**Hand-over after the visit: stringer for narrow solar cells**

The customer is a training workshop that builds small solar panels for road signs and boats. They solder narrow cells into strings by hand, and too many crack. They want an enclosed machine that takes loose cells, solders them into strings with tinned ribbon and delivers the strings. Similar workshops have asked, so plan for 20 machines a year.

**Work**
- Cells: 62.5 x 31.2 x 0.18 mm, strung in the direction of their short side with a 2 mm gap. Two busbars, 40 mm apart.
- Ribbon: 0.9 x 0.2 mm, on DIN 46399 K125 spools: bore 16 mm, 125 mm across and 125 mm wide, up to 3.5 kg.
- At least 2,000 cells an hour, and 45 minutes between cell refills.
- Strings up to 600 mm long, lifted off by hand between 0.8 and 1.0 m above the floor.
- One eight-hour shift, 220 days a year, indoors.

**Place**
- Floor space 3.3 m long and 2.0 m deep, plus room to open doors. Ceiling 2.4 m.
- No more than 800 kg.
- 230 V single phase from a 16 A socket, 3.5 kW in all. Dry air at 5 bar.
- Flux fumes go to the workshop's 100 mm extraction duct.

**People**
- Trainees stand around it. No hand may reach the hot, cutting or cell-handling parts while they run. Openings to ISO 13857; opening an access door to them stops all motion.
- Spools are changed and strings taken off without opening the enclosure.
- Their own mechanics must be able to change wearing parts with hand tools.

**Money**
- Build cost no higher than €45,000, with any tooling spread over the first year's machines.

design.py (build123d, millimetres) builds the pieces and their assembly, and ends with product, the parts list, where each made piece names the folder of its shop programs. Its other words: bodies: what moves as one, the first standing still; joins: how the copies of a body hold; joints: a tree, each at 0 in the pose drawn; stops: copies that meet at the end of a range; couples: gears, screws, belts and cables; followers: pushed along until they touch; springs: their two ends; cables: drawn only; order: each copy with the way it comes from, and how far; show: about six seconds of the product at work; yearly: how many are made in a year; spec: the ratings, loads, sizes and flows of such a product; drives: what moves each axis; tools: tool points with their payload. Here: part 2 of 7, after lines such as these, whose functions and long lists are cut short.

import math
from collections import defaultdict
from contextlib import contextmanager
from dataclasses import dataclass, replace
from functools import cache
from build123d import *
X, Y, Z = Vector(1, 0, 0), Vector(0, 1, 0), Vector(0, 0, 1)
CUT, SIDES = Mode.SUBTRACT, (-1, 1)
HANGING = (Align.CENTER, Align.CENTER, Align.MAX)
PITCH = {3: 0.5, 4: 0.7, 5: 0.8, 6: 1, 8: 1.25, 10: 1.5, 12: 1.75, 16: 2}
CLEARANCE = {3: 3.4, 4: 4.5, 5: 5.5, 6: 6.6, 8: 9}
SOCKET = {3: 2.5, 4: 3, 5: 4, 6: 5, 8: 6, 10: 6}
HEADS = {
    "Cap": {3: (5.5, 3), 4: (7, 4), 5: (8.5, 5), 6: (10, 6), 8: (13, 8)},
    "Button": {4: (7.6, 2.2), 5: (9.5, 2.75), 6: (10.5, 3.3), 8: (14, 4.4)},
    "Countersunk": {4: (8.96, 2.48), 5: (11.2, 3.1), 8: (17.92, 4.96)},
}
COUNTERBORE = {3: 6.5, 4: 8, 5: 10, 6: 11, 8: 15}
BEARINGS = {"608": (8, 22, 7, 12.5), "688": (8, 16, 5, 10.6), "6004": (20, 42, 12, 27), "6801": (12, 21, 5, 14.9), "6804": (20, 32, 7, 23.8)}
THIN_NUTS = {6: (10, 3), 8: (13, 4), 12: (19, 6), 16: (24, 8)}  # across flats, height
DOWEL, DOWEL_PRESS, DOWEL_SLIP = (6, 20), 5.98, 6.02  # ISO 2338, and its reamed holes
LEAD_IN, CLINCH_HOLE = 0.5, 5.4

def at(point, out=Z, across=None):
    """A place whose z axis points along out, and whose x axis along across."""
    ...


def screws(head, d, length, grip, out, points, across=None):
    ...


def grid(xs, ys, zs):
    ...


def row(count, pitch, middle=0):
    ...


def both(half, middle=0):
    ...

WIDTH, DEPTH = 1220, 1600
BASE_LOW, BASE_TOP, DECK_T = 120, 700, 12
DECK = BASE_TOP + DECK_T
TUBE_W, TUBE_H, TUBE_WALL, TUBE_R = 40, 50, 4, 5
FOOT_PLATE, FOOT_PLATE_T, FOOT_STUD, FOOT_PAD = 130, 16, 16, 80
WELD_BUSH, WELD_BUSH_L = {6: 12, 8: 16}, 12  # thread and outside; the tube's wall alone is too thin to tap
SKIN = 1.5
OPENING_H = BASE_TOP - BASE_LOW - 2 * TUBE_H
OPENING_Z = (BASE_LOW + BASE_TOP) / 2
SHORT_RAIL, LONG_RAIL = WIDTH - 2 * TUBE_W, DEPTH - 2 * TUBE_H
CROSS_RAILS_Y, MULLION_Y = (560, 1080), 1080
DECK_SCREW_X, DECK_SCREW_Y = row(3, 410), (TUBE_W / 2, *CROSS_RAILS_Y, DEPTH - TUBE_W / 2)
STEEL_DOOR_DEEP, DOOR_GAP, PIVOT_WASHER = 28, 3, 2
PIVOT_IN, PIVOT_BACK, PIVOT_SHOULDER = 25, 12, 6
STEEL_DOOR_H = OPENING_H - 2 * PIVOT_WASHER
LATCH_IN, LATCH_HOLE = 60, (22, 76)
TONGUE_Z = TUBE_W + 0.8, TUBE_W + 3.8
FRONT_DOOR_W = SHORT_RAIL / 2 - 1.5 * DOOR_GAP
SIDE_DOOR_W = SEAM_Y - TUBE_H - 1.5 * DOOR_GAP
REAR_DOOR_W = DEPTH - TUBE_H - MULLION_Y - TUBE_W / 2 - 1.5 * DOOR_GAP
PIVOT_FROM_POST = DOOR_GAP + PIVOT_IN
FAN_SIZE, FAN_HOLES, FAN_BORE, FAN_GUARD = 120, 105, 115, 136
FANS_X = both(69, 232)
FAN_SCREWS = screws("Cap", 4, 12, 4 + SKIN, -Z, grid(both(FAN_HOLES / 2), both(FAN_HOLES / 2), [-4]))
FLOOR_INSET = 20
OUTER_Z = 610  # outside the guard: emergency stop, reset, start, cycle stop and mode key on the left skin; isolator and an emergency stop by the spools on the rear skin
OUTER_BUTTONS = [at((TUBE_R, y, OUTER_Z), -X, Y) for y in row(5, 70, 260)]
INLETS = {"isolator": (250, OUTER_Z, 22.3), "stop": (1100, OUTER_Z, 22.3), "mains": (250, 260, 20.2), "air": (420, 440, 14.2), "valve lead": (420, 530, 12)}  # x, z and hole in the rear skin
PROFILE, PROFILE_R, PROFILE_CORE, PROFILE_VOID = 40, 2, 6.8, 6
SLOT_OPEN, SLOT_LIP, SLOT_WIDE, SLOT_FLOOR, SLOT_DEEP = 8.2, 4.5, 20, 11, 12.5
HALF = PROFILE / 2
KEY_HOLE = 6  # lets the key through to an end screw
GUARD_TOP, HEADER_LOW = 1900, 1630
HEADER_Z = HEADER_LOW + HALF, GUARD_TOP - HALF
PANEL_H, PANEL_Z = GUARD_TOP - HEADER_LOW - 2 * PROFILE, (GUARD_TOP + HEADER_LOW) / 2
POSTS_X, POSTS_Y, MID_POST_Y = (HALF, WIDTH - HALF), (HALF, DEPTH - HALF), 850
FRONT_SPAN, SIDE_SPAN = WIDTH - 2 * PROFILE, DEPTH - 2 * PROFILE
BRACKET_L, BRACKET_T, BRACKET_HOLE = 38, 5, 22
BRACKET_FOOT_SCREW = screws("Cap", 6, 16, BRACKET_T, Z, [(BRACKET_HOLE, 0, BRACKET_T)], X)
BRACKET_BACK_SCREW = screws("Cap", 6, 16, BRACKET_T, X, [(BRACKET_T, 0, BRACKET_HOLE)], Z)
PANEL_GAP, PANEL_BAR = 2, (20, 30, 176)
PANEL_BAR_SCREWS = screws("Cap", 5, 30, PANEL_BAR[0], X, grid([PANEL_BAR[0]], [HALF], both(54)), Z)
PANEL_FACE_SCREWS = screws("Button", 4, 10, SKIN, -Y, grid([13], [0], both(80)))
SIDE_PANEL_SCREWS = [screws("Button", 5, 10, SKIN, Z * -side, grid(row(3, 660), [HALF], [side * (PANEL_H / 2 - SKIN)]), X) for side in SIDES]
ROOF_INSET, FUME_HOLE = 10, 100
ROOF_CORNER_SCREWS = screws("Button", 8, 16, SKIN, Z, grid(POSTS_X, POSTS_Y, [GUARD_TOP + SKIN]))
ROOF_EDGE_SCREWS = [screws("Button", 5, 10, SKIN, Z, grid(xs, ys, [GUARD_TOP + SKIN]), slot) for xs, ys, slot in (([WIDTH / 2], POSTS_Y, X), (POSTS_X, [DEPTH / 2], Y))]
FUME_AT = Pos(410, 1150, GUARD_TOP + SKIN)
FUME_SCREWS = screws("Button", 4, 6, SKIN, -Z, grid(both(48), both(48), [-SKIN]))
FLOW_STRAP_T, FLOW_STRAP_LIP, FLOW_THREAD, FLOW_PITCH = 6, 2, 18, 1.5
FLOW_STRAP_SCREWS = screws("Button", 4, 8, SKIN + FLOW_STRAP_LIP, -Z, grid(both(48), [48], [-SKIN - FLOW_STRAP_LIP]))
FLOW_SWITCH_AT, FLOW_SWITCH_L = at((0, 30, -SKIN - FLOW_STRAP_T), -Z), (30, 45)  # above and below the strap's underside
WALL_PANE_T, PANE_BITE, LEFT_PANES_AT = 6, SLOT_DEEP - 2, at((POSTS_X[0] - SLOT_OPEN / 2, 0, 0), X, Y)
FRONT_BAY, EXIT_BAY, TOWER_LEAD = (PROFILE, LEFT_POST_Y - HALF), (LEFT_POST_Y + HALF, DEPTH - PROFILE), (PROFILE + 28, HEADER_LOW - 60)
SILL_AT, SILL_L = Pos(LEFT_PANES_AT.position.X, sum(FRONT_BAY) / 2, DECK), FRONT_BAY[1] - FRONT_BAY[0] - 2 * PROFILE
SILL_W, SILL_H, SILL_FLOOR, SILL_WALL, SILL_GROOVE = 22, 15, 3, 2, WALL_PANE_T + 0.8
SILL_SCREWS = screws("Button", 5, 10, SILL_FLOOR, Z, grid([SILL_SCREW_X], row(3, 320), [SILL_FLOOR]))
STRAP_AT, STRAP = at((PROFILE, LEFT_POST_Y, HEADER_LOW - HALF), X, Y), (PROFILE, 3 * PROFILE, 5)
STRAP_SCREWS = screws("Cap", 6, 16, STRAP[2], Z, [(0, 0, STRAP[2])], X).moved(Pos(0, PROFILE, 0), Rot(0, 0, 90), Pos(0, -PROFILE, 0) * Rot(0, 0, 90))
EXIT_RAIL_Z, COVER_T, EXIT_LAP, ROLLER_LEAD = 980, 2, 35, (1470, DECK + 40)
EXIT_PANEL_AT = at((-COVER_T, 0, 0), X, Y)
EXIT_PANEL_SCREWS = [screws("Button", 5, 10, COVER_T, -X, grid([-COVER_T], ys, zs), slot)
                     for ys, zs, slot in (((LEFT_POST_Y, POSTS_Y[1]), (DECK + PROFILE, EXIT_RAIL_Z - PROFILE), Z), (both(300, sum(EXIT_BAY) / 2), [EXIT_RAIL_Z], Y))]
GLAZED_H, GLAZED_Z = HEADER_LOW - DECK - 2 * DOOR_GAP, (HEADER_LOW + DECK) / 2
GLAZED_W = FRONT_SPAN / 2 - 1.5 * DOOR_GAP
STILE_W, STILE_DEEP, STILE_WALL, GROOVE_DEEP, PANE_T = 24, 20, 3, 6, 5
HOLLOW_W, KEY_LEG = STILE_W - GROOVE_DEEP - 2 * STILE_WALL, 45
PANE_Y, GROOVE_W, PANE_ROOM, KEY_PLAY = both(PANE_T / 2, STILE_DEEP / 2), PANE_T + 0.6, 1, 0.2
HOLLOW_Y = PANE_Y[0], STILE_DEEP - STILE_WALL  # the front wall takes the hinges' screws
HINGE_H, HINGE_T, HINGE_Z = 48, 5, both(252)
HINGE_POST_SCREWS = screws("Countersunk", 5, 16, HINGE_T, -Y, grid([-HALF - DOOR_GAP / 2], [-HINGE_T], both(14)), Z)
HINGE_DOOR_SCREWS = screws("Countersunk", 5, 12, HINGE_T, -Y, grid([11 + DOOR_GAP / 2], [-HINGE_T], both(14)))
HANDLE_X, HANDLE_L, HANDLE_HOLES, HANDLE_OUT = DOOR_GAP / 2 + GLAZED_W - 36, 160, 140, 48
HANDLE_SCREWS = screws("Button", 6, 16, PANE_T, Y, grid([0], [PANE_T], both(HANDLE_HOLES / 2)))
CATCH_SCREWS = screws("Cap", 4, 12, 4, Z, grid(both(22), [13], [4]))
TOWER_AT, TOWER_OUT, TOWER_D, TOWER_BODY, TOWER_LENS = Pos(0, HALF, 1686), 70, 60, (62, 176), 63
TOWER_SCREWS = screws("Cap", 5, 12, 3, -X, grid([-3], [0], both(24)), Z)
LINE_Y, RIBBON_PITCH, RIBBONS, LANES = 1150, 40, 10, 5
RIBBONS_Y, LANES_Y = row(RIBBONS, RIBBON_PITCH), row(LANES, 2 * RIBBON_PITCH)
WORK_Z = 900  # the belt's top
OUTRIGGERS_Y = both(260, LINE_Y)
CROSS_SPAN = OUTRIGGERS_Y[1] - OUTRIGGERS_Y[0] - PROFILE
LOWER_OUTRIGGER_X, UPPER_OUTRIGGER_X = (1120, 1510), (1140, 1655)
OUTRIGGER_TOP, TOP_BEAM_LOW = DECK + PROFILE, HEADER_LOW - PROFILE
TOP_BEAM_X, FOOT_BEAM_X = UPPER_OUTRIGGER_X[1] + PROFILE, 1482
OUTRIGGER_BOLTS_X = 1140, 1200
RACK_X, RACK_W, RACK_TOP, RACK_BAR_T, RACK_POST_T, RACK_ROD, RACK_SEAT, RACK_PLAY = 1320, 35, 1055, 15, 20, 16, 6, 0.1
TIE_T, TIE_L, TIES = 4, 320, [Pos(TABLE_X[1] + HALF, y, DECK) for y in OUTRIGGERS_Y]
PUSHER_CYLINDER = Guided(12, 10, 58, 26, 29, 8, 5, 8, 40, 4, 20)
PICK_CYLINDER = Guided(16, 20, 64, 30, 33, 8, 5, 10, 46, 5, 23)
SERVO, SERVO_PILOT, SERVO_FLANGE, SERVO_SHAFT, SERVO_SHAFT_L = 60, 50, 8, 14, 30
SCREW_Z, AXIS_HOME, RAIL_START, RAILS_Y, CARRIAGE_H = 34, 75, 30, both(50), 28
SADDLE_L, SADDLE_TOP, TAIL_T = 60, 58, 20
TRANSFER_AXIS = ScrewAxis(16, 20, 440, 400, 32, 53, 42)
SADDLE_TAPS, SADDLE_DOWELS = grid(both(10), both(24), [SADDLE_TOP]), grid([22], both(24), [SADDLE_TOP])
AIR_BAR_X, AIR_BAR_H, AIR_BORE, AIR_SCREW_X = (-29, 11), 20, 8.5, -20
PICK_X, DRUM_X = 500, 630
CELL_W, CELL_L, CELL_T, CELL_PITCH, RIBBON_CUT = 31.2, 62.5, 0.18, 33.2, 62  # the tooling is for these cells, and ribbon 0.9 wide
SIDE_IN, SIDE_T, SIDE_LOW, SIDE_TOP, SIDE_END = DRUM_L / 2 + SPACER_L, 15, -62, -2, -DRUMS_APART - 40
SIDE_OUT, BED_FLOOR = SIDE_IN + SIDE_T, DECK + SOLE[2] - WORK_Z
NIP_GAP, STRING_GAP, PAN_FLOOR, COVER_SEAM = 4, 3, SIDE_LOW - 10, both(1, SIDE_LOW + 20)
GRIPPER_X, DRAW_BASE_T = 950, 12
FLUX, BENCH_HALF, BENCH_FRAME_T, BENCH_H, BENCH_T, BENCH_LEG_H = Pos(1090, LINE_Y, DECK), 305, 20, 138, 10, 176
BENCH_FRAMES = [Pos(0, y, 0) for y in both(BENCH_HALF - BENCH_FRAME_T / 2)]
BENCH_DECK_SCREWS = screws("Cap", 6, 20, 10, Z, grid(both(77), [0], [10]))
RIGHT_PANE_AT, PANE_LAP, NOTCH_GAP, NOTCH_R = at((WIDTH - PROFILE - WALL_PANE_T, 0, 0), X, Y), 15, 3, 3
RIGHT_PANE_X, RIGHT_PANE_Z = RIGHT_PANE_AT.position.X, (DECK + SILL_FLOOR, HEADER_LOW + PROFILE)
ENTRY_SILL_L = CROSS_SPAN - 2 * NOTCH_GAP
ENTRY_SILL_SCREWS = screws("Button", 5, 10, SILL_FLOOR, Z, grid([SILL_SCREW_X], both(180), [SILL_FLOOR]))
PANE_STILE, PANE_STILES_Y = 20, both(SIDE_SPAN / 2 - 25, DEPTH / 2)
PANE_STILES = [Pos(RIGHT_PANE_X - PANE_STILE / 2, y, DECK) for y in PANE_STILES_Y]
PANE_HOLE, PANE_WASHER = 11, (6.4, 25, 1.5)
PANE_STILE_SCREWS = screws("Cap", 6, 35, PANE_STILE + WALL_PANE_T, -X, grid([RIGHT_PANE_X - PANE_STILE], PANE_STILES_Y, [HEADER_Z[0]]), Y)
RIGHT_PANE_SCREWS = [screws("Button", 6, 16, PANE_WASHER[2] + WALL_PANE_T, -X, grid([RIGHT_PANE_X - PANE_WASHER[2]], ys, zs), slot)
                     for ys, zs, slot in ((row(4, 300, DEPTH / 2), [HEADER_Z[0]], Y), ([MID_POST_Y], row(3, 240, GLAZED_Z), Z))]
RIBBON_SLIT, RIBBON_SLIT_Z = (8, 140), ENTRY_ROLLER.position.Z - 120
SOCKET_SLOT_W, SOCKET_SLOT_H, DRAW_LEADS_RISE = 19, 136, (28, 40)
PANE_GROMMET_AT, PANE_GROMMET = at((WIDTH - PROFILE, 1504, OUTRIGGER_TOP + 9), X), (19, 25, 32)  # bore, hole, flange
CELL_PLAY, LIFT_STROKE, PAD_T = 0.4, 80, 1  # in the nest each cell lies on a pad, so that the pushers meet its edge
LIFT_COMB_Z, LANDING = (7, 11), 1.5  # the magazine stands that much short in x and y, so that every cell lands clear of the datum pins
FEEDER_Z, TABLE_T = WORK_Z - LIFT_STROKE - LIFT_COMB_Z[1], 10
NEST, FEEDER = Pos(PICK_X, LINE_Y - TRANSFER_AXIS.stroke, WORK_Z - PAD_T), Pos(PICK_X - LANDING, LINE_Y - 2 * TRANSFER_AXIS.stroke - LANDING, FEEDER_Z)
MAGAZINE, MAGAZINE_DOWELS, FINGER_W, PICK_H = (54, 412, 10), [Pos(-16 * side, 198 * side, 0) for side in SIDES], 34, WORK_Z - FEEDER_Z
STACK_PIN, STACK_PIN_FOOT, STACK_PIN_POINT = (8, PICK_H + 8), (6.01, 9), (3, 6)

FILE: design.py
STACK_PIN_X, STACK_PIN_Y = [size / 2 + CELL_PLAY + STACK_PIN[0] / 2 for size in (CELL_W, CELL_L)]
STACK_PINS = [Pos(side * x, lane + side * y, 0) for lane in LANES_Y for side in SIDES for x, y in ((STACK_PIN_X, -26), (STACK_PIN_X, 26), (6, STACK_PIN_Y))]
# Each lane has a sensor at pick height. The lift stops for the highest stack, and the cups reach 9 below it.
SENSOR_BAR_X, SENSOR_BAR_Z, SENSOR_BAR_L = (30, 45), (PICK_H - 11, PICK_H + 4), 400
SENSOR_POSTS = grid([sum(SENSOR_BAR_X) / 2], both(120), [0])
SENSOR_POST_SCREWS = screws("Cap", 6, 20, TABLE_T, -Z, [(x, y, -TABLE_T) for x, y, _ in SENSOR_POSTS])
SENSOR_BAR_SCREWS = screws("Cap", 6, 20, 8, Z, [(x, y, SENSOR_BAR_Z[0] + 8) for x, y, _ in SENSOR_POSTS])
LEVEL_SENSORS = [at((SENSOR_BAR_X[1], y, PICK_H), X) for y in LANES_Y]
LIFT_HOME_AT = Pos(-79, 120, 0) * Rot(0, 0, 90)  # its face is 1 from the lift comb's edge
KNIFE_AT, KNIFE_W, KNIFE_H = Pos(SENSOR_BAR_X[0], 0, SENSOR_BAR_Z[1]), 12, 10  # blows a second cell off the one that is picked
KNIFE_SCREWS = screws("Cap", 4, 16, KNIFE_H, Z, grid([3.5], both(140), [KNIFE_H]))
KNIFE_PORT = at((7, -185, KNIFE_H), Z, -Y)
LIFT_AT, LIFT_RODS_Y, LIFT_ROD_D, LIFT_ROD_L = Pos(-55, 0, 0), both(50), 10, 130
CARRIER_H, BUSH, BUSH_SEAT = 30, (19, 29), 19.05
CARRIER_TOP = LIFT_COMB_Z[1] + CARRIER_H
STEPPER_SCREWS = screws("Cap", 3, 10, 6.5, Z, grid(both(15.5), both(15.5), [6.5 - TABLE_T]))
LIFT_FOOT_SCREWS = screws("Cap", 5, 20, TABLE_T, -Z, grid([0], LIFT_RODS_Y, [-TABLE_T]))
LIFT_TIE_SCREWS = screws("Cap", 5, 16, 8, Z, grid([0], LIFT_RODS_Y, [LIFT_ROD_L + 8]))
LIFT_COMB_SCREWS = screws("Cap", 4, 30, 26, Z, grid([0], both(25), [LIFT_COMB_Z[1] + 26]))
LIFT_NUT_SCREWS = screws("Cap", 3, 10, 3.5, Z, grid(both(8), [0], [CARRIER_TOP + 3.5]))
VALVES_AT, VALVES, VALVE_PITCH = Pos(-255, -80, 0), 10, 16
VALVE_SCREWS = screws("Cap", 4, 25, 18, Z, grid(both(VALVES * VALVE_PITCH / 2 + 8), [0], [18]))
EJECTOR_AT = Pos(-135, -80, 0)
EJECTOR_SCREWS = screws("Cap", 4, 12, 5, Z, grid([0], both(44), [5]))
DATUM_PIN, DATUM_HOLE, SLIDE_PLAY, PUSHER_T, FINGER_T = 3, 2.98, 0.5, 12, 5
SPONGE, SPONGE_SQUEEZE = (28, 4, 1.5), 0.5  # the pushers end on sponge, which holds the cell to the pins with under 1 N
PUSHER_BACK = PUSHER_CYLINDER.stroke + SPONGE[2] - SPONGE_SQUEEZE
DATUM_PINS = [Pos(x, lane + y, -8) for lane in LANES_Y for x, y in ((CELL_W / 2 + DATUM_PIN / 2, -20), (CELL_W / 2 + DATUM_PIN / 2, 20), (0, CELL_L / 2 + DATUM_PIN / 2))]
X_PUSHER_AT = at((-CELL_W / 2 - PUSHER_BACK - PUSHER_T - PUSHER_CYLINDER.face, 0, PUSHER_CYLINDER.thick / 2), X, Y)
Y_PUSHER_AT = at((64, -80, PUSHER_CYLINDER.thick / 2), Y, -X)
LINK_Y = Y_PUSHER_AT.position.Y + PUSHER_CYLINDER.face
PUSHER_FOOT_SCREWS, PUSHER_SCREWS = PUSHER_CYLINDER.side_screws(16, TABLE_T), PUSHER_CYLINDER.plate_screws(12, 6)
LINK_SCREWS = screws("Cap", 3, 20, 15.5, Z, grid(both(21, Y_PUSHER_AT.position.X), [LINK_Y + PUSHER_T / 2], [SLIDE_PLAY + FINGER_T + 15.5]))

# Gantry. Origin: the middle of its plate's underside
GANTRY, GANTRY_PLATE = Pos(215, 450, 1240), (320, 820, 15)
COLUMN_D, FLANGE_FLOOR, COLUMNS = 30, 6, grid(both(130, 5), both(380), [0])
GANTRY_H = GANTRY.position.Z - DECK
COLUMN_TOP_SCREWS = screws("Cap", 8, 30, 6.5 + FLANGE_FLOOR, Z, [(x, y, 6.5) for x, y, _ in COLUMNS])
COLUMN_STUDS = screws("Set", 8, 35, 24, Z, [(x, y, 24 - GANTRY_H) for x, y, _ in COLUMNS])
TRANSFER_AT, TRANSFER_STANDS = at((35, -195, 0), -Z, Y), 200
# Pick arm. Origin: the middle of the transfer saddle's face
ARM = GANTRY * Pos(TRANSFER_AT.position + Y * (AXIS_HOME + TRANSFER_STANDS) - Z * SADDLE_TOP)
ARM_T, DROP_T, DROP_W, CUP_L, BEAM_L = 20, 12, 90, 35, TRANSFER_AXIS.stroke + RIBBONS * RIBBON_PITCH + 10
ARM_NECK = 26  # its rear edge stays clear of the column while the buffers are squeezed
ARM_SLOT = 10  # the second dowel of each pair stands in a slot that points at the first
CUPS_Y = [middle + y for middle in both(TRANSFER_AXIS.stroke / 2) for y in RIBBONS_Y]
BEAM_AT = ARM.inverse() * Pos(PICK_X, NEST.position.Y - TRANSFER_AXIS.stroke / 2 + TRANSFER_STANDS, WORK_Z + 0.3 + PICK_CYLINDER.stroke + CUP_L)
# A rubber plug, pushed in from one end, parts the beam's bore: the magazine's cups and the nest's have an ejector each
BEAM_PLUG, BEAM_FEEDS = (9.5, 15), [at((0, side * 100, AIR_BAR_H), Z, Y * side) for side in SIDES]
PICK_AT = BEAM_AT * at((AIR_SCREW_X, 0, AIR_BAR_H + PICK_CYLINDER.face), -Z, Y)
DROP_X, DROP_Y = PICK_AT.position.X - PICK_CYLINDER.thick / 2 - DROP_T / 2, PICK_AT.position.Y
ARM_SCREWS = screws("Cap", 6, 30, ARM_T, -Z, [(y, x, -ARM_T) for x, y, _ in SADDLE_TAPS])
DROP_SCREWS = screws("Cap", 6, 35, ARM_T, Z, grid([DROP_X], both(35, DROP_Y), [0]))
ARM_DOWELS, DROP_DOWELS = [at((y, x, 0), -Z) for x, y, _ in SADDLE_DOWELS], [Pos(DROP_X, y, -ARM_T) for y in both(20, DROP_Y)]
PICK_SIDE_SCREWS, BEAM_SCREWS = PICK_CYLINDER.side_screws(20, DROP_T), PICK_CYLINDER.plate_screws(25, AIR_BAR_H)
# Two rods on the beam run in ball bushes far apart, and keep it from turning
GUIDE_AT, GUIDE_RODS_Y = Pos(PICK_AT.position + Z * 4), both(150)
GUIDE_ROD_SCREWS = screws("Cap", 5, 30, AIR_BAR_H, -Z, grid([AIR_SCREW_X], GUIDE_RODS_Y, [0]))
GUIDE_BAR_SCREWS = screws("Cap", 6, 25, DROP_T, -X, grid([-PICK_CYLINDER.thick / 2 - DROP_T], both(35), [CARRIER_H / 2]))
# Two saddles grip the ends of the loop in which the pick arm's leads hang
SADDLE_DROP, LEAD_PITCH, ARM_LEADS = 10, 5, 5
ARM_SADDLE, GANTRY_SADDLE = at((50, 0, -ARM_T), -Z, Y), at((-95, 20, 0), -Z, X)
SADDLE_SCREWS = screws("Cap", 4, 20, SADDLE_DROP + 4, Z, grid(both(18), [0], [SADDLE_DROP + 4]))

# Operator box. Origin: the middle of its lower front edge
BOX, BOX_W, BOX_DEEP, BOX_H, BOX_T, BOX_KNEE, BOX_LEAN = Pos(1025, 60, 1184), 240, 138, 282, 2, 86, 50
BOX_SIDE = [(BOX_DEEP, BOX_H), (BOX_LEAN, BOX_H), (0, BOX_KNEE), (0, 0), (BOX_DEEP, 0)]
SCREEN_AT = at((0, BOX_LEAN / 2, (BOX_KNEE + BOX_H) / 2), Vector(0, BOX_KNEE - BOX_H, BOX_LEAN), X)
SCREEN_HOLE, BUTTON_HOLE = (216, 166), 22.3
BUTTONS = [at((x, 0, 34), -Y, X) for x in row(4, 61)]
BOX_POST_AT, BOX_POST_D, BOX_POST_BORE, BOX_FLANGE_T = Pos(10, 70, 0), 42, 36, 10
BOX_FOOT = Pos((BOX * BOX_POST_AT).position.X, (BOX * BOX_POST_AT).position.Y, DECK)
BOX_FOOT_SCREWS = screws("Cap", 6, 20, BOX_FLANGE_T, Z, [(35, 0, BOX_FLANGE_T)]).moved(*[Rot(0, 0, 45 + 90 * k) for k in range(4)])
BOX_CLAMP_SCREW = screws("Cap", 6, 10, 0, -Y, [(0, -BOX_POST_D / 2 - 10, 30)])
BOX_PEG, BOX_DOUBLER = screws("Set", 6, 10, 0, Y, [(0, 27, 50)]), (180, 110, 6)
BOX_COVER_SCREWS = screws("Button", 4, 6, BOX_T, Y, grid(both(100), [BOX_DEEP + BOX_T], (16, BOX_H - 16)))
BOX_GROMMET_AT = Pos(-85, 95, BOX_H)

# Controls, on a backplate behind the front doors. Origin: the middle of its face; y is up
BACKPLATE, BACKPLATE_SIZE, BACKPLATE_HOLES = at((WIDTH / 2, CROSS_RAILS_Y[0] - TUBE_W / 2 - 4, OPENING_Z), -Y, X), (1000, 560, 4), 900
BACKPLATE_SCREWS = screws("Cap", 6, 12, BACKPLATE_SIZE[2], Z, grid(both(BACKPLATE_HOLES / 2), both((OPENING_H + TUBE_H) / 2), [0]))
RUN_L, DIN_Y, DUCTS_Y, PANEL_Y, WINDOW_Y, CABLE_WINDOW = 920, 110, (10, -225), -110, 205, (900, 48)
RUN_SCREWS = screws("Button", 4, 6, 1, Z, grid(row(3, 440), [0], [1]))
DUCT_SCREWS = screws("Button", 4, 6, 2, Z, grid(both(RUN_L / 2 - 8), [0], [2]))
DUCT_SLOTS = 22, 40  # number, pitch
# width, height, depth, and x of each copy
DIN_UNITS = {"Breaker": (36, 82, 70, [-440]), "Fuse block": (72, 80, 65, [-385]), "Contactor": (45, 80, 85, [-325, -279, 42]), "Safety relay": (90, 100, 112, [-210]), "Power supply": (63, 125, 113, [-128]),
             "Controller": (220, 90, 83, [176]), "Temperature module": (55, 90, 83, [315]), "Terminal row": (110, 55, 45, [-38, 400])}
PANEL_UNITS = {"Servo drive": (45, 160, 150, [-420, -350, -280]), "Stepper driver": (34, 118, 76, [-210]), "Mains filter": (55, 100, 45, [-135]), "Heater relay": (45, 60, 24, row(4, 58, 35))}
BOARD, BOARD_HOLES, BOARD_SPACER, BOARDS = (110, 80, 1.6), (100, 70), 8, [Pos(x, PANEL_Y, 0) for x in (245, 385)]
BOARD_R, BOARD_TERMINALS_Y, BOARD_CHANNELS_X, BOARD_INPUTS_X = 3, 33, row(5, 16), (-33, 12)
BOARD_SCREWS = screws("Cap", 3, 16, BOARD_SPACER + BOARD[2], Z, grid(both(BOARD_HOLES[0] / 2), both(BOARD_HOLES[1] / 2), [BOARD_SPACER + BOARD[2]]))
EARTH_STUD_AT = Pos(470, DIN_Y + 50, 0)
INLET_PLACES = {name: at((x, DEPTH - TUBE_R, z), Y, X) for name, (x, z, _) in INLETS.items()}
AIR_SET_AT = INLET_PLACES["air"] * at((0, 0, -SKIN), -Z, -X)  # outside, where it is set, read and drained
DECK_EARTH, BASE_EARTH = Pos(300, 1520, DECK), at(((WIDTH + BACKPLATE_HOLES) / 2, CROSS_RAILS_Y[1] - TUBE_W / 2, BASE_TOP - TUBE_H / 2), -Y)
PLUG_D, PLUG_L = 56, 130
PLUG_AT = at((INLETS["mains"][0], DEPTH + 300, PLUG_D / 2), Y)
BUSH_HOLE = 40
DECK_BUSHES = {"feeder": (230, 340), "gantry": (150, 70), "bed front": (200, 900), "bed rear": (230, 1470), "bed head": (700, 1480), "bed drive": (720, 720), "draw": (1145, 1010), "spool arm": (1080, 1510), "catches": (610, 110),
               "rear catches": (610, 1490)}

# Cables run under the deck at the height of the backplate's window
BEND, TRUNK_Z, LOW_RUN = 3.5, OPENING_Z + WINDOW_Y, DECK + 26
WINDOW_REAR, WINDOW_FRONT, DROP_Y_FRONT = CROSS_RAILS_Y[0] + 70, CROSS_RAILS_Y[0] - 90, CROSS_RAILS_Y[0] - 215
BLACK, GREY_LEAD, ORANGE, EARTH, HOSE, BRAID, SLEEVED = "black rubber", "grey plastic", "#e07818 plastic", "#9ab820 green and yellow plastic", "black plastic", "white fabric", "#a8452a rubber"


# ---------------------------------------------------------------- Features that many pieces share


def block(xs, ys, zs, mode=Mode.ADD):
    """A box between the given faces."""
    with Locations((min(xs), min(ys), min(zs))):
        Box(abs(xs[1] - xs[0]), abs(ys[1] - ys[0]), abs(zs[1] - zs[0]), align=Align.MIN, mode=mode)


def boss(d, length, *places, mode=Mode.ADD):
    """A round that rises from each place."""
    with Locations(*places):
        Cylinder(d / 2, length, align=(Align.CENTER, Align.CENTER, Align.MIN), mode=mode)


def bore(d, depth, *places):
    """A flat-bottomed hole that sinks from each place."""
    with Locations(*places):
        Cylinder(d / 2, depth, align=HANGING, mode=CUT)


def led_in(d, depth, *places):
    """A seat that sinks from each place, with a lead-in at its mouth."""
    bore(d, depth, *places)
    with Locations(*places):
        Cone(d / 2, d / 2 + LEAD_IN, LEAD_IN, align=HANGING, mode=CUT)


def clearance(pattern, sink=0, depth=None):
    """Clearance holes for the screws, with a counterbore that is sink deep or with their countersink."""
    hole = CLEARANCE[pattern.d]
    bore(hole, depth or pattern.grip, *pattern.places)
    if sink:
        boss(COUNTERBORE[pattern.d], sink, *pattern.places, mode=CUT)
    if pattern.head == "Countersunk":
        rim = HEADS["Countersunk"][pattern.d][0]
        with Locations(*pattern.places):
            Cone(hole / 2, rim / 2, (rim - hole) / 2, align=HANGING, mode=CUT)


def blind_thread(d, depth, *places):
    """A blind tapped hole, with its core drilled two pitches deeper."""
    bore(d, depth, *places)
    bore(round(d - PITCH[d], 1), depth + 2 * PITCH[d] + 0.1, *places)


def tapped(pattern, through=None):
    """Tapped holes for the screws: through a wall of that thickness, or blind and two pitches deeper than their tips."""
    mouths = [place * Pos(0, 0, -pattern.grip) for place in pattern.places]
    if through:
        bore(pattern.d, through, *mouths)
    else:
        blind_thread(pattern.d, math.ceil(pattern.length - pattern.grip + 1.6 * PITCH[pattern.d]), *mouths)


def half_section(*points):
    """The half section (radius, height) of a round piece, ready to revolve about z."""
    with BuildSketch(Plane.XZ) as section:
        with BuildLine():
            Polyline(*points, close=True)
        make_face()
    return section.sketch


def outline(plane, points, radius=0):
    """A flat outline through the points, with all corners rounded by the radius."""
    with BuildSketch(plane) as sketch:
        with BuildLine():
            Polyline(*points, close=True)
        make_face()
        if radius:
            fillet(sketch.vertices(), radius)
    return sketch.sketch


def folded(plane, points, thickness):
    """The section of a bent sheet. The points are the corners of one face, the metal lies to their left, and the inside radius is one thickness."""
    corners = [Vector(*point) for point in points]
    ways = [(b - a).normalized() for a, b in zip(corners, corners[1:])]
    lefts = [Z.cross(way) for way in ways]
    others = [corner + (a + b) * (thickness / (1 + a.dot(b))) for corner, a, b in zip(corners, lefts[:1] + lefts, lefts + lefts[-1:])]
    with BuildSketch(plane) as section:
        with BuildLine():
            Polyline(*corners, *reversed(others), close=True)
        make_face()
        for k in range(1, len(corners) - 1):
            inner, outer = (others[k], corners[k]) if ways[k - 1].cross(ways[k]).Z > 0 else (corners[k], others[k])
            fillet(section.vertices().sort_by_distance(inner)[0], thickness)
            fillet(section.vertices().sort_by_distance(outer)[0], 2 * thickness)
    return section.sketch


def tray(length, width, depth, thickness):
    """A sheet lying on z = 0 with four flanges bent up toward +z, and open corners."""
    for plane, span, other in ((Plane.XZ, length, width), (Plane.YZ, width, length)):
        section = folded(plane, [(-span / 2, depth), (-span / 2, 0), (span / 2, 0), (span / 2, depth)], thickness)
        extrude(section, amount=other / 2 - 2 * thickness, both=True)


def break_ends(part, size=0.5):
    """Chamfers the outer rims at both ends of a round piece along z."""
    ends = part.faces().filter_by(Plane.XY).sort_by(Axis.Z)
    chamfer([*ends[0].outer_wire().edges(), *ends[-1].outer_wire().edges()], size)


def thread(d, place, depth, male=False, pitch=None):
    """A bought piece's thread, which sinks from the place."""
    return {"male": male, "d": d, "pitch": pitch or PITCH[d], "from": list(place.position), "to": list((place * Pos(0, 0, -depth)).position)}


def threads_for(pattern, depth):
    return [thread(pattern.d, place * Pos(0, 0, -pattern.grip), depth) for place in pattern.places]


# ---------------------------------------------------------------- Screws, nuts and bearings


@cache
def make_screw(head, d, length):
    tip = min(0.12 * d, 0.6)
    shank = [(d / 2, tip - length), (d / 2 - tip, -length), (0, -length)]
    rim, high = HEADS[head][d] if head in HEADS else (d, 0)
    top = high if head in ("Cap", "Button") else 0
    crown = {
        "Cap": [(0.45 * rim, high), (rim / 2, 0.9 * high), (rim / 2, 0), (d / 2, 0)],
        "Button": [(0.21 * rim + 0.4, high), (0.45 * rim, 0.4 * high), (rim / 2, 0.15 * high), (rim / 2, 0), (d / 2, 0)],
        "Countersunk": [(rim / 2, 0), (d / 2, -high)],
        "Set": [(d / 2, 0)],
    }[head]
    with BuildPart() as screw:
        revolve(half_section((0, top), *crown, *shank), Axis.Z)
        with BuildSketch(Plane.XY.offset(top)):
            RegularPolygon((SOCKET[d] if head == "Cap" else d / 2) / 2, 6, major_radius=False)
        extrude(amount=-0.4 * d, mode=CUT)
    return screw.part


@cache
def make_thin_nut(d):
    flats, high = THIN_NUTS[d]
    with BuildPart() as nut:
        with BuildSketch():
            RegularPolygon(flats / 2, 6, major_radius=False)
            Circle(d / 2, mode=CUT)
        extrude(amount=high)
        revolve(half_section((0, 0), (flats / 2, 0), (0.58 * flats, 0.2 * high), (0.58 * flats, 0.8 * high), (flats / 2, high), (0, high)), Axis.Z, mode=Mode.INTERSECT)
    return nut.part


@cache
def make_pin(d, length, lead_in):
    with BuildPart() as pin:
        boss(d, length, Pos())
        break_ends(pin, lead_in)
    return pin.part


@cache
def make_ring(inside, outside, length):
    with BuildPart() as ring:
        boss(outside, length, Pos())
        boss(inside, length, Pos(), mode=CUT)
    return ring.part


@cache
def make_inner_ring(size):
    inside, _, width, shoulder = BEARINGS[size]
    with BuildPart() as ring:
        boss(shoulder, width, Pos())
        boss(inside, width, Pos(), mode=CUT)
    return ring.part


@cache
def make_outer_ring(size):
    _, outside, width, shoulder = BEARINGS[size]
    with BuildPart() as ring:
        boss(outside, width, Pos())
        boss(shoulder + 0.1, width, Pos(), mode=CUT)
        for face in (Pos(0, 0, 0.3), Pos(0, 0, width)):  # the shields lie below the faces
            bore(0.86 * outside, 0.3, face)
    return ring.part


# ---------------------------------------------------------------- Base


def tube(length, plane=Plane.XY):
    """The frame's tube, centred on the plane: its narrow side lies along the plane's x."""
    with BuildSketch(plane) as section:
        RectangleRounded(TUBE_W, TUBE_H, TUBE_R)
        RectangleRounded(TUBE_W - 2 * TUBE_WALL, TUBE_H - 2 * TUBE_WALL, TUBE_R - TUBE_WALL, mode=CUT)
    extrude(section.sketch, amount=length / 2, both=True)


@cache
def make_base_leg():
    with BuildPart() as leg:
        tube(BASE_TOP - BASE_LOW)
    return leg.part


@cache
def make_mullion():
    with BuildPart() as mullion:
        with BuildSketch():
            RectangleRounded(TUBE_W, TUBE_W, TUBE_R)
            RectangleRounded(TUBE_W - 2 * TUBE_WALL, TUBE_W - 2 * TUBE_WALL, TUBE_R - TUBE_WALL, mode=CUT)
        extrude(amount=OPENING_H / 2, both=True)
    return mullion.part


@cache
def make_front_rail():
    with BuildPart() as rail:
        tube(SHORT_RAIL, Plane.YZ)
        bore(WELD_BUSH[8], TUBE_WALL, *[Pos(x, 0, TUBE_H / 2) for x in DECK_SCREW_X])  # for the deck; drains in the lower rail
        boss(WELD_BUSH[6], TUBE_WALL, *[Pos(x, PIVOT_BACK - TUBE_W / 2, -TUBE_H / 2) for x in both(SHORT_RAIL / 2 - PIVOT_FROM_POST)], mode=CUT)  # for the door pivots
    return rail.part

@cache
def make_cross_rail():
    with BuildPart() as rail:
        tube(SHORT_RAIL, Plane.YZ)
        bore(WELD_BUSH[8], TUBE_WALL, *[Pos(x, 0, TUBE_H / 2) for x in DECK_SCREW_X])
        bore(WELD_BUSH[6], TUBE_WALL, *[at((x, -TUBE_W / 2, 0), -Y) for x in both(BACKPLATE_HOLES / 2)])  # for the backplate
    return rail.part


@cache
def make_door_side_rail():
    pivots = (*both(LONG_RAIL / 2 - PIVOT_FROM_POST), *both(MULLION_Y - TUBE_W / 2 - PIVOT_FROM_POST - DEPTH / 2))
    with BuildPart() as rail:
        tube(LONG_RAIL, Plane.YZ)
        boss(WELD_BUSH[6], TUBE_WALL, *[Pos(x, PIVOT_BACK - TUBE_W / 2, -TUBE_H / 2) for x in pivots], mode=CUT)  # alike from both ends
    return rail.part


@cache
def make_left_side_rail():
    with BuildPart() as rail:
        tube(LONG_RAIL, Plane.YZ)
        bore(5, TUBE_WALL, at((0, -TUBE_W / 2, 0), -Y))  # vent for welding
    return rail.part


@cache
def make_foot_plate():
    with BuildPart() as plate:
        with BuildSketch():
            with Locations(((FOOT_PLATE - TUBE_W) / 2, (FOOT_PLATE - TUBE_H) / 2)):
                RectangleRounded(FOOT_PLATE, FOOT_PLATE, TUBE_R)
            Circle(FOOT_STUD / 2, mode=CUT)  # M16
        extrude(amount=FOOT_PLATE_T / 2, both=True)
    return plate.part


@cache
def make_weld_bush(d):
    with BuildPart() as bush:
        boss(WELD_BUSH[d] - 0.1, WELD_BUSH_L, Pos(0, 0, -WELD_BUSH_L))
        bore(d, WELD_BUSH_L, Pos())
    return bush.part


@cache
def make_door_stop_bar():
    with BuildPart() as bar:
        Box(TUBE_W, TUBE_W - STEEL_DOOR_DEEP, OPENING_H)
    return bar.part


@cache
def make_floor_sheet():
    with BuildPart() as sheet:
        with BuildSketch():
            Rectangle(WIDTH - 2 * FLOOR_INSET, DEPTH - 2 * FLOOR_INSET)
            with GridLocations(WIDTH, DEPTH, 2, 2):
                Rectangle(2 * FOOT_PLATE + 10, 2 * FOOT_PLATE + 10, mode=CUT)
        extrude(amount=SKIN)
    return sheet.part


@cache
def make_left_skin():
    with BuildPart() as skin:
        with BuildSketch():
            Rectangle(LONG_RAIL, OPENING_H)
            with Locations((-LONG_RAIL / 4, OPENING_H / 8)), GridLocations(130, 16, 2, 8):  # the fans' air leaves here
                SlotOverall(110, 8, mode=CUT)
            with Locations(*[(place.position.Y - DEPTH / 2, OUTER_Z - OPENING_Z) for place in OUTER_BUTTONS]):
                Circle(BUTTON_HOLE / 2, mode=CUT)
        extrude(amount=SKIN)
    return skin.part


@cache
def make_rear_skin():
    with BuildPart() as skin:
        with BuildSketch():
            Rectangle(SHORT_RAIL, OPENING_H)
            for x, z, hole in INLETS.values():
                with Locations((x - WIDTH / 2, z - OPENING_Z)):
                    Circle(hole / 2, mode=CUT)
        extrude(amount=SKIN)
    return skin.part


@cache
def make_levelling_foot():
    with BuildPart() as foot:
        revolve(half_section((0, 0), (FOOT_PAD / 2, 0), (FOOT_PAD / 2, 4), (13, 20), (FOOT_STUD / 2, 22), (FOOT_STUD / 2, 149), (FOOT_STUD / 2 - 1, 150), (0, 150)), Axis.Z)
    return foot.part


def steel_door(width):
    """A tray with its face on z = 0 and its pivot over the origin; the free edge lies toward +x."""
    with BuildPart() as door:
        tray(width, STEEL_DOOR_H, STEEL_DOOR_DEEP, SKIN)
    add(door.part.moved(Pos(width / 2 - PIVOT_IN, 0, 0)))
    bore(8.3, STEEL_DOOR_H, at((0, STEEL_DOOR_H / 2, PIVOT_BACK), Y))
    block(both(LATCH_HOLE[0] / 2, width - PIVOT_IN - LATCH_IN), both(LATCH_HOLE[1] / 2), (0, SKIN), CUT)


@cache
def make_front_door():
    with BuildPart() as door:
        steel_door(FRONT_DOOR_W)
    return door.part


@cache
def make_side_door():
    with BuildPart() as door:
        steel_door(SIDE_DOOR_W)
    return door.part


@cache
def make_fan_door():
    with BuildPart() as door:
        steel_door(SIDE_DOOR_W)
        boss(FAN_BORE, SKIN, *[Pos(x, 0, 0) for x in FANS_X], mode=CUT)
        clearance(FAN_SCREWS.moved(*[Pos(x, 0, 0) for x in FANS_X]))
    return door.part


@cache
def make_rear_side_door():
    with BuildPart() as door:
        steel_door(REAR_DOOR_W)
    return door.part


@cache
def make_pivot_screw():
    with BuildPart() as pivot:
        revolve(half_section((0, 4), (6.5, 4), (6.5, 0), (4, 0), (4, -PIVOT_SHOULDER), (3, -PIVOT_SHOULDER), (3, -14.4), (2.4, -15), (0, -15)), Axis.Z)
        with BuildSketch(Plane.XY.offset(4)):
            RegularPolygon(2, 6, major_radius=False)
        extrude(amount=-3, mode=CUT)
    return pivot.part


@cache
def make_pivot_washer():
    with BuildPart() as washer:
        boss(16, PIVOT_WASHER, Pos())
        boss(8.2, PIVOT_WASHER, Pos(), mode=CUT)
    return washer.part


@cache
def make_latch_case():
    with BuildPart() as case:
        with BuildSketch():
            RectangleRounded(LATCH_HOLE[0] + 4, LATCH_HOLE[1] + 8, 2)
        extrude(amount=-2.5)
        block(both(LATCH_HOLE[0] / 2 - 0.1), both(LATCH_HOLE[1] / 2 - 0.1), (0, 14))
        block(both(LATCH_HOLE[0] / 2 + 0.4), both(6, -20), (SKIN, SKIN + 3))  # spring wings behind the sheet
        block(both(8), (-34, 10), (-2.5, -1.5), CUT)  # finger well
        boss(18, TUBE_W, Pos())
        boss(10.2, TUBE_W + 2.5, Pos(0, 0, -2.5), mode=CUT)
        boss(12, 1, Pos(0, 26, -2.5), mode=CUT)  # release button
    return case.part


@cache
def make_latch_spindle():
    with BuildPart() as spindle:
        boss(10, TONGUE_Z[0] + 2.3, Pos(0, 0, -2.3))
        block(both(3), both(3), (TONGUE_Z[0], TONGUE_Z[1] - 0.5))
        bore(4, 10, Pos(0, 0, TONGUE_Z[1] - 0.5))
    return spindle.part


@cache
def make_latch_tongue():
    with BuildPart() as tongue:
        block((-9, LATCH_IN - 4), both(9), TONGUE_Z)
        block(both(3.05), both(3.05), TONGUE_Z, CUT)
    return tongue.part


@cache
def make_cabinet_fan():
    with BuildPart() as fan:
        with BuildSketch(Plane.XY.offset(SKIN)):
            RectangleRounded(FAN_SIZE, FAN_SIZE, 6)
            Circle(FAN_BORE / 2, mode=CUT)
        extrude(amount=38)
        boss(64, 38, Pos(0, 0, SKIN))
        with Locations((0, 0, 20)), PolarLocations(44, 5):
            Box(30, 36, 2, rotation=(35, 0, 0))
        tapped(FAN_SCREWS, 38)
    return fan.part


@cache
def make_fan_guard():
    with BuildPart() as guard:
        with BuildSketch():
            RectangleRounded(FAN_GUARD, FAN_GUARD, 4)
            with GridLocations(46, 10, 2, 9):
                Rectangle(42, 5, mode=CUT)
        extrude(amount=-9)
        clearance(FAN_SCREWS, 5)
    return guard.part


# ---------------------------------------------------------------- Guard


@cache
def profile_section(cells=1):
    """The section of the slotted profile, cells x 40 wide and 40 high."""
    lip, wide, floor = SLOT_OPEN / 2, SLOT_WIDE / 2, SLOT_FLOOR / 2
    flank = [(lip, 0), (lip, -SLOT_LIP), (wide, -SLOT_LIP), (wide, wide - floor - SLOT_DEEP), (floor, -SLOT_DEEP)]
    cores = row(cells, PROFILE)
    mouths = [Pos(x, side * HALF) * Rot(0, 0, 90 - 90 * side) for x in cores for side in SIDES] + [Pos(side * cells * HALF, 0) * Rot(0, 0, -90 * side) for side in SIDES]
    with BuildSketch() as section:
        RectangleRounded(cells * PROFILE, PROFILE, PROFILE_R)
        with Locations(*mouths):
            Polygon(*[(-x, y) for x, y in flank], *reversed(flank), align=None, mode=CUT)
        with GridLocations(cells * PROFILE - 10, PROFILE - 10, 2, 2):
            Rectangle(PROFILE_VOID, PROFILE_VOID, mode=CUT)
        with Locations(*[(x, 0) for x in cores]):
            Circle(PROFILE_CORE / 2, mode=CUT)
        if cells == 2:
            Rectangle(16, PROFILE - 5, mode=CUT)
    return section.sketch


def profile(length, taps=(), cells=1):
    """A length of profile that rises from z = 0, with its core tapped M8 at the named ends."""
    extrude(profile_section(cells), amount=length)
    for end in taps:
        bore(8, 20, at((0, 0, length), Z) if end == "top" else at((0, 0, 0), -Z))


def key_holes(heights):
    """Holes across the profile both ways, for the key that tightens a rail's end screw."""
    bore(KEY_HOLE, PROFILE, *[at(out * HALF + Z * z, out) for z in heights for out in (X, Y)])


def bolt_holes(*heights):
    """Holes along y for M6 screws whose heads lie on the floor of the slot at +y."""
    bore(CLEARANCE[6], PROFILE, *[at((0, HALF, z), Y) for z in heights])
    bore(COUNTERBORE[6], SLOT_LIP + 1, *[at((0, HALF, z), Y) for z in heights])


@cache
def make_guard_post():
    with BuildPart() as post:
        profile(GUARD_TOP - DECK, ["top"])
        key_holes([z - DECK for z in HEADER_Z])
    return post.part


@cache
def make_middle_post():
    with BuildPart() as post:
        profile(HEADER_LOW - DECK)
    return post.part


@cache
def make_header_front_rail():
    with BuildPart() as rail:
        profile(FRONT_SPAN, ["top", "foot"])
    return rail.part


@cache
def make_header_side_rail():
    with BuildPart() as rail:
        profile(SIDE_SPAN, ["top", "foot"])
    return rail.part


@cache
def make_slot_strip(length):
    """Runs along x and snaps into a slot below z = 0."""
    leg = SLOT_OPEN / 2 - 0.05
    half = [(5, 0.8), (5, 0), (leg, 0), (leg, -SLOT_LIP), (leg + 0.45, -SLOT_LIP - 0.1), (leg - 0.2, -6.5), (leg - 1, -6.5), (leg - 1, -0.2)]
    with BuildPart() as strip:
        extrude(outline(Plane.YZ, [*half, *[(-y, z) for y, z in reversed(half)]]), amount=length / 2, both=True)
    return strip.part


@cache
def make_hammer_nut(d):
    with BuildPart() as nut:
        extrude(outline(Plane.YZ, [(-9.5, 0), (-9.5, -2.5), (-7, -5), (7, -5), (9.5, -2.5), (9.5, 0)]), amount=3.9, both=True)
        for length, height, mode in ((19, -5, Mode.INTERSECT), (7.8, 2.2, Mode.ADD)):  # head and neck; two round corners let it turn one way
            with BuildSketch() as plan:
                Rectangle(7.8, length)
                fillet([v for v in plan.vertices() if v.X * v.Y > 0], 3.5)
            extrude(amount=height, mode=mode)
        bore(d, 8, Pos(0, 0, 3))
    return nut.part


@cache
def make_corner_bracket():
    with BuildPart() as bracket:
        extrude(outline(Plane.XZ, [(0, 0), (BRACKET_L, 0), (BRACKET_L, BRACKET_T), (BRACKET_T, BRACKET_L), (0, BRACKET_L)]), amount=17, both=True)
        block((BRACKET_T, BRACKET_L), both(14), (BRACKET_T, BRACKET_L), CUT)
        clearance(BRACKET_FOOT_SCREW)
        clearance(BRACKET_BACK_SCREW)
    return bracket.part


def header_channel(length, height, flange):
    """A panel with its face on y = 0 and a flange toward +y along its top and its foot."""
    extrude(folded(Plane.YZ, [(flange, height / 2), (0, height / 2), (0, -height / 2), (flange, -height / 2)], SKIN), amount=length / 2, both=True)


def panel_ends(span):
    return Pos(-span / 2, 0, 0), Pos(span / 2, 0, 0) * Rot(0, 180, 0)


@cache
def make_header_front_panel():
    with BuildPart() as panel:
        header_channel(FRONT_SPAN - 2 * PANEL_GAP, PANEL_H - PANEL_GAP, 18)
        clearance(PANEL_FACE_SCREWS.moved(*panel_ends(FRONT_SPAN)))
    return panel.part


@cache
def make_header_side_panel():
    with BuildPart() as panel:
        header_channel(SIDE_SPAN - 2 * PANEL_GAP, PANEL_H, 32)
        for pattern in (*SIDE_PANEL_SCREWS, PANEL_FACE_SCREWS.moved(*panel_ends(SIDE_SPAN))):
            clearance(pattern)
    return panel.part


@cache
def make_panel_bar():
    with BuildPart() as bar:
        block((0, PANEL_BAR[0]), (SKIN, SKIN + PANEL_BAR[1]), both(PANEL_BAR[2] / 2))
        clearance(PANEL_BAR_SCREWS)
        tapped(PANEL_FACE_SCREWS)
    return bar.part


@cache
def make_roof():
    origin = Pos(WIDTH / 2, DEPTH / 2, GUARD_TOP)
    with BuildPart() as roof:
        with BuildSketch():
            RectangleRounded(WIDTH - 2 * ROOF_INSET, DEPTH - 2 * ROOF_INSET, 3)
        extrude(amount=SKIN)
        bore(FUME_HOLE - 4, SKIN, origin.inverse() * FUME_AT)
        for pattern in (ROOF_CORNER_SCREWS, *ROOF_EDGE_SCREWS, FUME_SCREWS.moved(FUME_AT)):
            clearance(pattern.seen_from(origin))
    return roof.part


@cache
def make_fume_spigot():
    with BuildPart() as spigot:
        block(both(58), both(58), (0, 5))
        boss(FUME_HOLE, 40, Pos())
        boss(FUME_HOLE - 4, 40, Pos(), mode=CUT)
        tapped(FUME_SCREWS, 5)
    return spigot.part


@cache
def make_flow_strap():
    with BuildPart() as strap:
        for xs, ys in ((both(58), (40, 58)), (both(15), (14, 58))):
            block(xs, ys, (-SKIN - FLOW_STRAP_T, -SKIN))
        clearance(FLOW_STRAP_SCREWS, FLOW_STRAP_T - FLOW_STRAP_LIP)
        bore(FLOW_THREAD, FLOW_STRAP_T, FLOW_SWITCH_AT)  # M18 x 1.5
    return strap.part


@cache
def make_flow_switch():
    threaded, body = FLOW_SWITCH_L
    with BuildPart() as switch:
        boss(FLOW_THREAD, threaded, Pos(0, 0, -threaded))
        with BuildSketch():
            RegularPolygon(12, 6, major_radius=False)
        extrude(amount=8)
        boss(FLOW_THREAD, body, Pos())
    return switch.part


@cache
def make_left_pane():
    half, middle, low = (FRONT_BAY[1] - FRONT_BAY[0]) / 2, sum(FRONT_BAY) / 2, DECK + SILL_FLOOR
    edge = [(half - BRACKET_L - BRACKET_T, low), (half - BRACKET_T, low + BRACKET_L), (half + PANE_BITE, low + BRACKET_L), (half + PANE_BITE, HEADER_LOW + PANE_BITE)]  # clear of the posts' brackets
    with BuildPart() as pane:
        extrude(outline(Plane.XY, [*[(middle + y, z) for y, z in edge], *[(middle - y, z) for y, z in reversed(edge)]]), amount=WALL_PANE_T)
        boss(9, WALL_PANE_T, Pos(*TOWER_LEAD, 0), mode=CUT)
    return pane.part


def sill_bar(length, pattern):
    """A length of F section along y, with its groove beside x = 0."""
    block((-SILL_WALL, SILL_W), both(length / 2), (0, SILL_FLOOR))
    for x in (-SILL_WALL, SILL_GROOVE):
        block((x, x + SILL_WALL), both(length / 2), (0, SILL_H))
    clearance(pattern)


@cache
def make_sill_channel():
    with BuildPart() as sill:
        sill_bar(SILL_L, SILL_SCREWS)
    return sill.part


@cache
def make_entry_sill():
    with BuildPart() as sill:
        sill_bar(ENTRY_SILL_L, ENTRY_SILL_SCREWS)
    return sill.part


@cache
def make_right_pane():
    low, high = RIGHT_PANE_Z
    notches = [
        ([(y, z) for y in OUTRIGGERS_Y for z in (DECK, TOP_BEAM_LOW)], PROFILE, PROFILE),  # outriggers
        ([(y, HEADER_LOW) for y in POSTS_Y], PROFILE, PROFILE),  # the header's front and rear rails
        ([((FLUX * frame).position.Y, DECK) for frame in BENCH_FRAMES], BENCH_FRAME_T, BENCH_DECK_SCREWS.grip),  # the flux bench's toes
        ([(LINE_Y, DECK)], SERVO, DRAW_BASE_T + SCREW_Z + SERVO / 2),  # the draw servo, which comes out through it
    ]
    standing = Align.CENTER, Align.MIN
    with BuildPart() as pane:
        with BuildSketch():
            with Locations((DEPTH / 2, low)):
                RectangleRounded(SIDE_SPAN + 2 * PANE_LAP, high - low, NOTCH_R, align=standing)
            for spots, width, height in notches:
                with Locations(*[(y, z - NOTCH_GAP) for y, z in spots]):
                    RectangleRounded(width + 2 * NOTCH_GAP, height + 2 * NOTCH_GAP, NOTCH_R, align=standing, mode=CUT)
            with Locations((LINE_Y, DECK)):
                RectangleRounded(SOCKET_SLOT_W, SOCKET_SLOT_H, NOTCH_R, align=standing, mode=CUT)
            with Locations(*[(LINE_Y + y, RIBBON_SLIT_Z) for y in RIBBONS_Y]):
                RectangleRounded(*RIBBON_SLIT, NOTCH_R, mode=CUT)
        extrude(amount=WALL_PANE_T)
        bore(PANE_GROMMET[1], WALL_PANE_T, RIGHT_PANE_AT.inverse() * PANE_GROMMET_AT)
        for pattern in (*RIGHT_PANE_SCREWS, PANE_STILE_SCREWS):
            bore(PANE_HOLE, pattern.grip, *pattern.seen_from(RIGHT_PANE_AT).places)
    return pane.part


@cache
def make_pane_stile():
    with BuildPart() as stile:
        block(both(PANE_STILE / 2), both(PANE_STILE / 2), (0, RIGHT_PANE_Z[1] - DECK))
        bore(CLEARANCE[DOWEL[0]], 14, at((0, 0, 0), -Z))
        clearance(PANE_STILE_SCREWS.seen_from(PANE_STILES[0]))
    return stile.part


@cache
def make_pane_grommet():
    inside, hole, flange = [d / 2 for d in PANE_GROMMET]
    with BuildPart() as grommet:
        revolve(half_section((inside, 2), (flange, 2), (flange, 0), (hole, 0), (hole, -WALL_PANE_T), (hole + 0.7, -WALL_PANE_T), (hole - 0.5, -WALL_PANE_T - 3), (inside, -WALL_PANE_T - 3)), Axis.Z)
    return grommet.part


@cache
def make_joining_plate():
    with BuildPart() as plate:
        with BuildSketch():
            RectangleRounded(*STRAP[:2], 3)
        extrude(amount=STRAP[2])
        clearance(STRAP_SCREWS)
    return plate.part


@cache
def make_exit_rail():
    with BuildPart() as bar:
        profile(EXIT_BAY[1] - EXIT_BAY[0])
    return bar.part


@cache
def make_exit_pane():
    with BuildPart() as pane:
        block((EXIT_BAY[0] - PANE_BITE, EXIT_BAY[1] + PANE_BITE), (EXIT_RAIL_Z + HALF - SLOT_DEEP, HEADER_LOW + PANE_BITE), (0, WALL_PANE_T))
    return pane.part


@cache
def make_exit_panel():  # its foot bears on the deck's edge
    low, high = WORK_Z + SIDE_LOW - NIP_GAP, WORK_Z + STRING_GAP
    with BuildPart() as panel:
        with BuildSketch():
            with Locations((EXIT_BAY[0] - EXIT_LAP, BASE_TOP)):
                RectangleRounded(EXIT_BAY[1] - EXIT_BAY[0] + 2 * EXIT_LAP, EXIT_RAIL_Z - HALF + EXIT_LAP - BASE_TOP, 3, align=Align.MIN)
            with Locations((LINE_Y, (low + high) / 2)):  # passes over the screw heads on the bed's sides
                RectangleRounded(2 * (SIDE_OUT + HEADS["Cap"][5][1] + 1), high - low, 3, mode=CUT)
            with Locations(*[(y, BASE_TOP) for y in OUTRIGGERS_Y]):  # for the table's ties
                RectangleRounded(PROFILE, 2 * (DECK_T + TIE_T + 2), 2, mode=CUT)
            with Locations(ROLLER_LEAD):
                Circle(6, mode=CUT)
        extrude(amount=COVER_T)
        for pattern in EXIT_PANEL_SCREWS:
            clearance(pattern.seen_from(EXIT_PANEL_AT))
    return panel.part


@cache
def door_section():
    """The door frame's section: its outer edge lies on x = 0, its face on y = 0, and the pane's groove opens toward +x."""
    with BuildSketch() as section:
        Rectangle(STILE_W, STILE_DEEP, align=Align.MIN)
        with Locations((STILE_WALL, HOLLOW_Y[0])):
            Rectangle(HOLLOW_W, HOLLOW_Y[1] - HOLLOW_Y[0], align=Align.MIN, mode=CUT)
        with Locations((STILE_W - GROOVE_DEEP, PANE_Y[0])):
            Rectangle(GROOVE_DEEP, GROOVE_W, align=Align.MIN, mode=CUT)
    return section.sketch


def mitred_bar(length):
    extrude(door_section(), amount=length / 2, both=True)
    mitres = outline(Plane.XZ, [(0, -length / 2), (STILE_W, STILE_W - length / 2), (STILE_W, length / 2 - STILE_W), (0, length / 2)])
    extrude(mitres, amount=STILE_DEEP, both=True, mode=Mode.INTERSECT)


@cache
def make_door_rail():
    with BuildPart() as rail:
        mitred_bar(GLAZED_W)
    return rail.part


@cache
def make_meeting_stile():
    with BuildPart() as stile:
        mitred_bar(GLAZED_H)
    return stile.part


@cache
def make_hinge_stile():
    with BuildPart() as stile:
        mitred_bar(GLAZED_H)
        tapped(HINGE_DOOR_SCREWS.moved(*[Pos(-DOOR_GAP / 2, 0, z) for z in HINGE_Z]), HOLLOW_Y[0])
    return stile.part


@cache
def make_corner_key():
    with BuildPart() as key:
        for xs, zs in (((0, KEY_LEG), (0, HOLLOW_W - KEY_PLAY)), ((0, HOLLOW_W - KEY_PLAY), (0, KEY_LEG))):
            block([x + STILE_WALL for x in xs], (HOLLOW_Y[0], HOLLOW_Y[1] - KEY_PLAY), [z + STILE_WALL for z in zs])
    return key.part


@cache
def make_door_pane():
    inset = STILE_W - GROOVE_DEEP + PANE_ROOM
    with BuildPart() as pane:
        block((DOOR_GAP / 2 + inset, DOOR_GAP / 2 + GLAZED_W - inset), (0, PANE_T), both(GLAZED_H / 2 - inset))
        clearance(HANDLE_SCREWS.moved(Pos(HANDLE_X, 0, 0)))
    return pane.part


@cache
def make_door_handle():
    with BuildPart() as handle:
        with BuildSketch(Plane.YZ) as side:
            Rectangle(HANDLE_OUT, HANDLE_L, align=(Align.MAX, Align.CENTER))
            Rectangle(HANDLE_OUT - 15, HANDLE_L - 40, align=(Align.MAX, Align.CENTER), mode=CUT)
            fillet(side.vertices().group_by(Axis.X)[0], 16)
            fillet(side.vertices().filter_by(lambda v: abs(v.X + HANDLE_OUT - 15) < 0.01 and abs(v.Y) < HANDLE_HOLES / 2), 8)
        extrude(amount=10, both=True)
        tapped(HANDLE_SCREWS, 14)
    return handle.part


def hinge_leaf(xs, knuckles, pattern):
    block(xs, (-HINGE_T, 0), both(HINGE_H / 2))
    boss(2 * HINGE_T + 0.4, HINGE_H, Pos(0, -HINGE_T, -HINGE_H / 2), mode=CUT)
    for low, high in knuckles:
        boss(2 * HINGE_T, high - low, Pos(0, -HINGE_T, low))
        block(xs, (-HINGE_T, 0), (low, high))
    clearance(pattern)


@cache
def make_hinge_post_leaf():
    with BuildPart() as leaf:
        hinge_leaf((-34, 0), [(-HINGE_H / 2, -HINGE_H / 4), (HINGE_H / 4, HINGE_H / 2)], HINGE_POST_SCREWS)
        boss(5, HINGE_H, Pos(0, -HINGE_T, -HINGE_H / 2))
    return leaf.part


@cache
def make_hinge_door_leaf():
    with BuildPart() as leaf:
        hinge_leaf((0, 23), [both(HINGE_H / 4 - 0.1)], HINGE_DOOR_SCREWS)
        boss(5.1, HINGE_H, Pos(0, -HINGE_T, -HINGE_H / 2), mode=CUT)
    return leaf.part


@cache
def make_door_catch():
    with BuildPart() as catch:
        block(both(28), (6, 20), (0, 4))
        block(both(16), (0, 20), (0, 22))
        clearance(CATCH_SCREWS)
    return catch.part


@cache
def make_strike_plate():
    with BuildPart() as plate:
        block(both(16), (-1.5, 0), (6, 22))
    return plate.part


@cache
def make_tower_base():
    top = TOWER_BODY[1] + 3 * TOWER_LENS
    with BuildPart() as base:
        block((-3, 0), both(16), both(32))
        boss(20, TOWER_OUT, at((0, 0, 0), -X))
        with Locations((-TOWER_OUT, 0, 0)):
            Sphere(17)
        boss(18, top, Pos(-TOWER_OUT, 0, 0))
        boss(TOWER_D, TOWER_BODY[1] - TOWER_BODY[0], Pos(-TOWER_OUT, 0, TOWER_BODY[0]))
        for k in (1, 2):  # the white rings between the lenses
            boss(TOWER_D, 6, Pos(-TOWER_OUT, 0, TOWER_BODY[1] + k * TOWER_LENS - 6))
        boss(TOWER_D, 15, Pos(-TOWER_OUT, 0, top - 6))
        fillet(base.edges().group_by(Axis.Z)[-1], 5)
        with Locations(*[(-TOWER_OUT, 0, TOWER_BODY[1] - z) for z in (14, 22, 30)]):  # buzzer slits
            Torus(TOWER_D / 2, 1.2, mode=CUT)
        clearance(TOWER_SCREWS)
    return base.part


@cache
def make_tower_lens():
    with BuildPart() as lens:
        boss(TOWER_D, TOWER_LENS - 6, Pos())
        boss(TOWER_D - 6, TOWER_LENS - 6, Pos(), mode=CUT)
    return lens.part


# ---------------------------------------------------------------- Spool arm


@cache
def make_lower_outrigger():
    start, end = LOWER_OUTRIGGER_X
    with BuildPart() as outrigger:
        profile(end - start)
        bolt_holes(*[x - start for x in OUTRIGGER_BOLTS_X])
        bore(CLEARANCE[6], PROFILE, at((0, HALF, RACK_X - start), Y))
        bore(COUNTERBORE[6], SLOT_LIP + 1, at((0, -HALF, RACK_X - start), -Y))
        bore(KEY_HOLE, PROFILE, at((HALF, 0, FOOT_BEAM_X - start), X))
    return outrigger.part


@cache
def make_upper_outrigger():
    start, end = UPPER_OUTRIGGER_X
    with BuildPart() as outrigger:
        profile(end - start, ["top"])
        bolt_holes(POSTS_X[1] - start)
    return outrigger.part


@cache
def make_cross_beam():
    with BuildPart() as beam:
        profile(CROSS_SPAN, ["top", "foot"])
    return beam.part
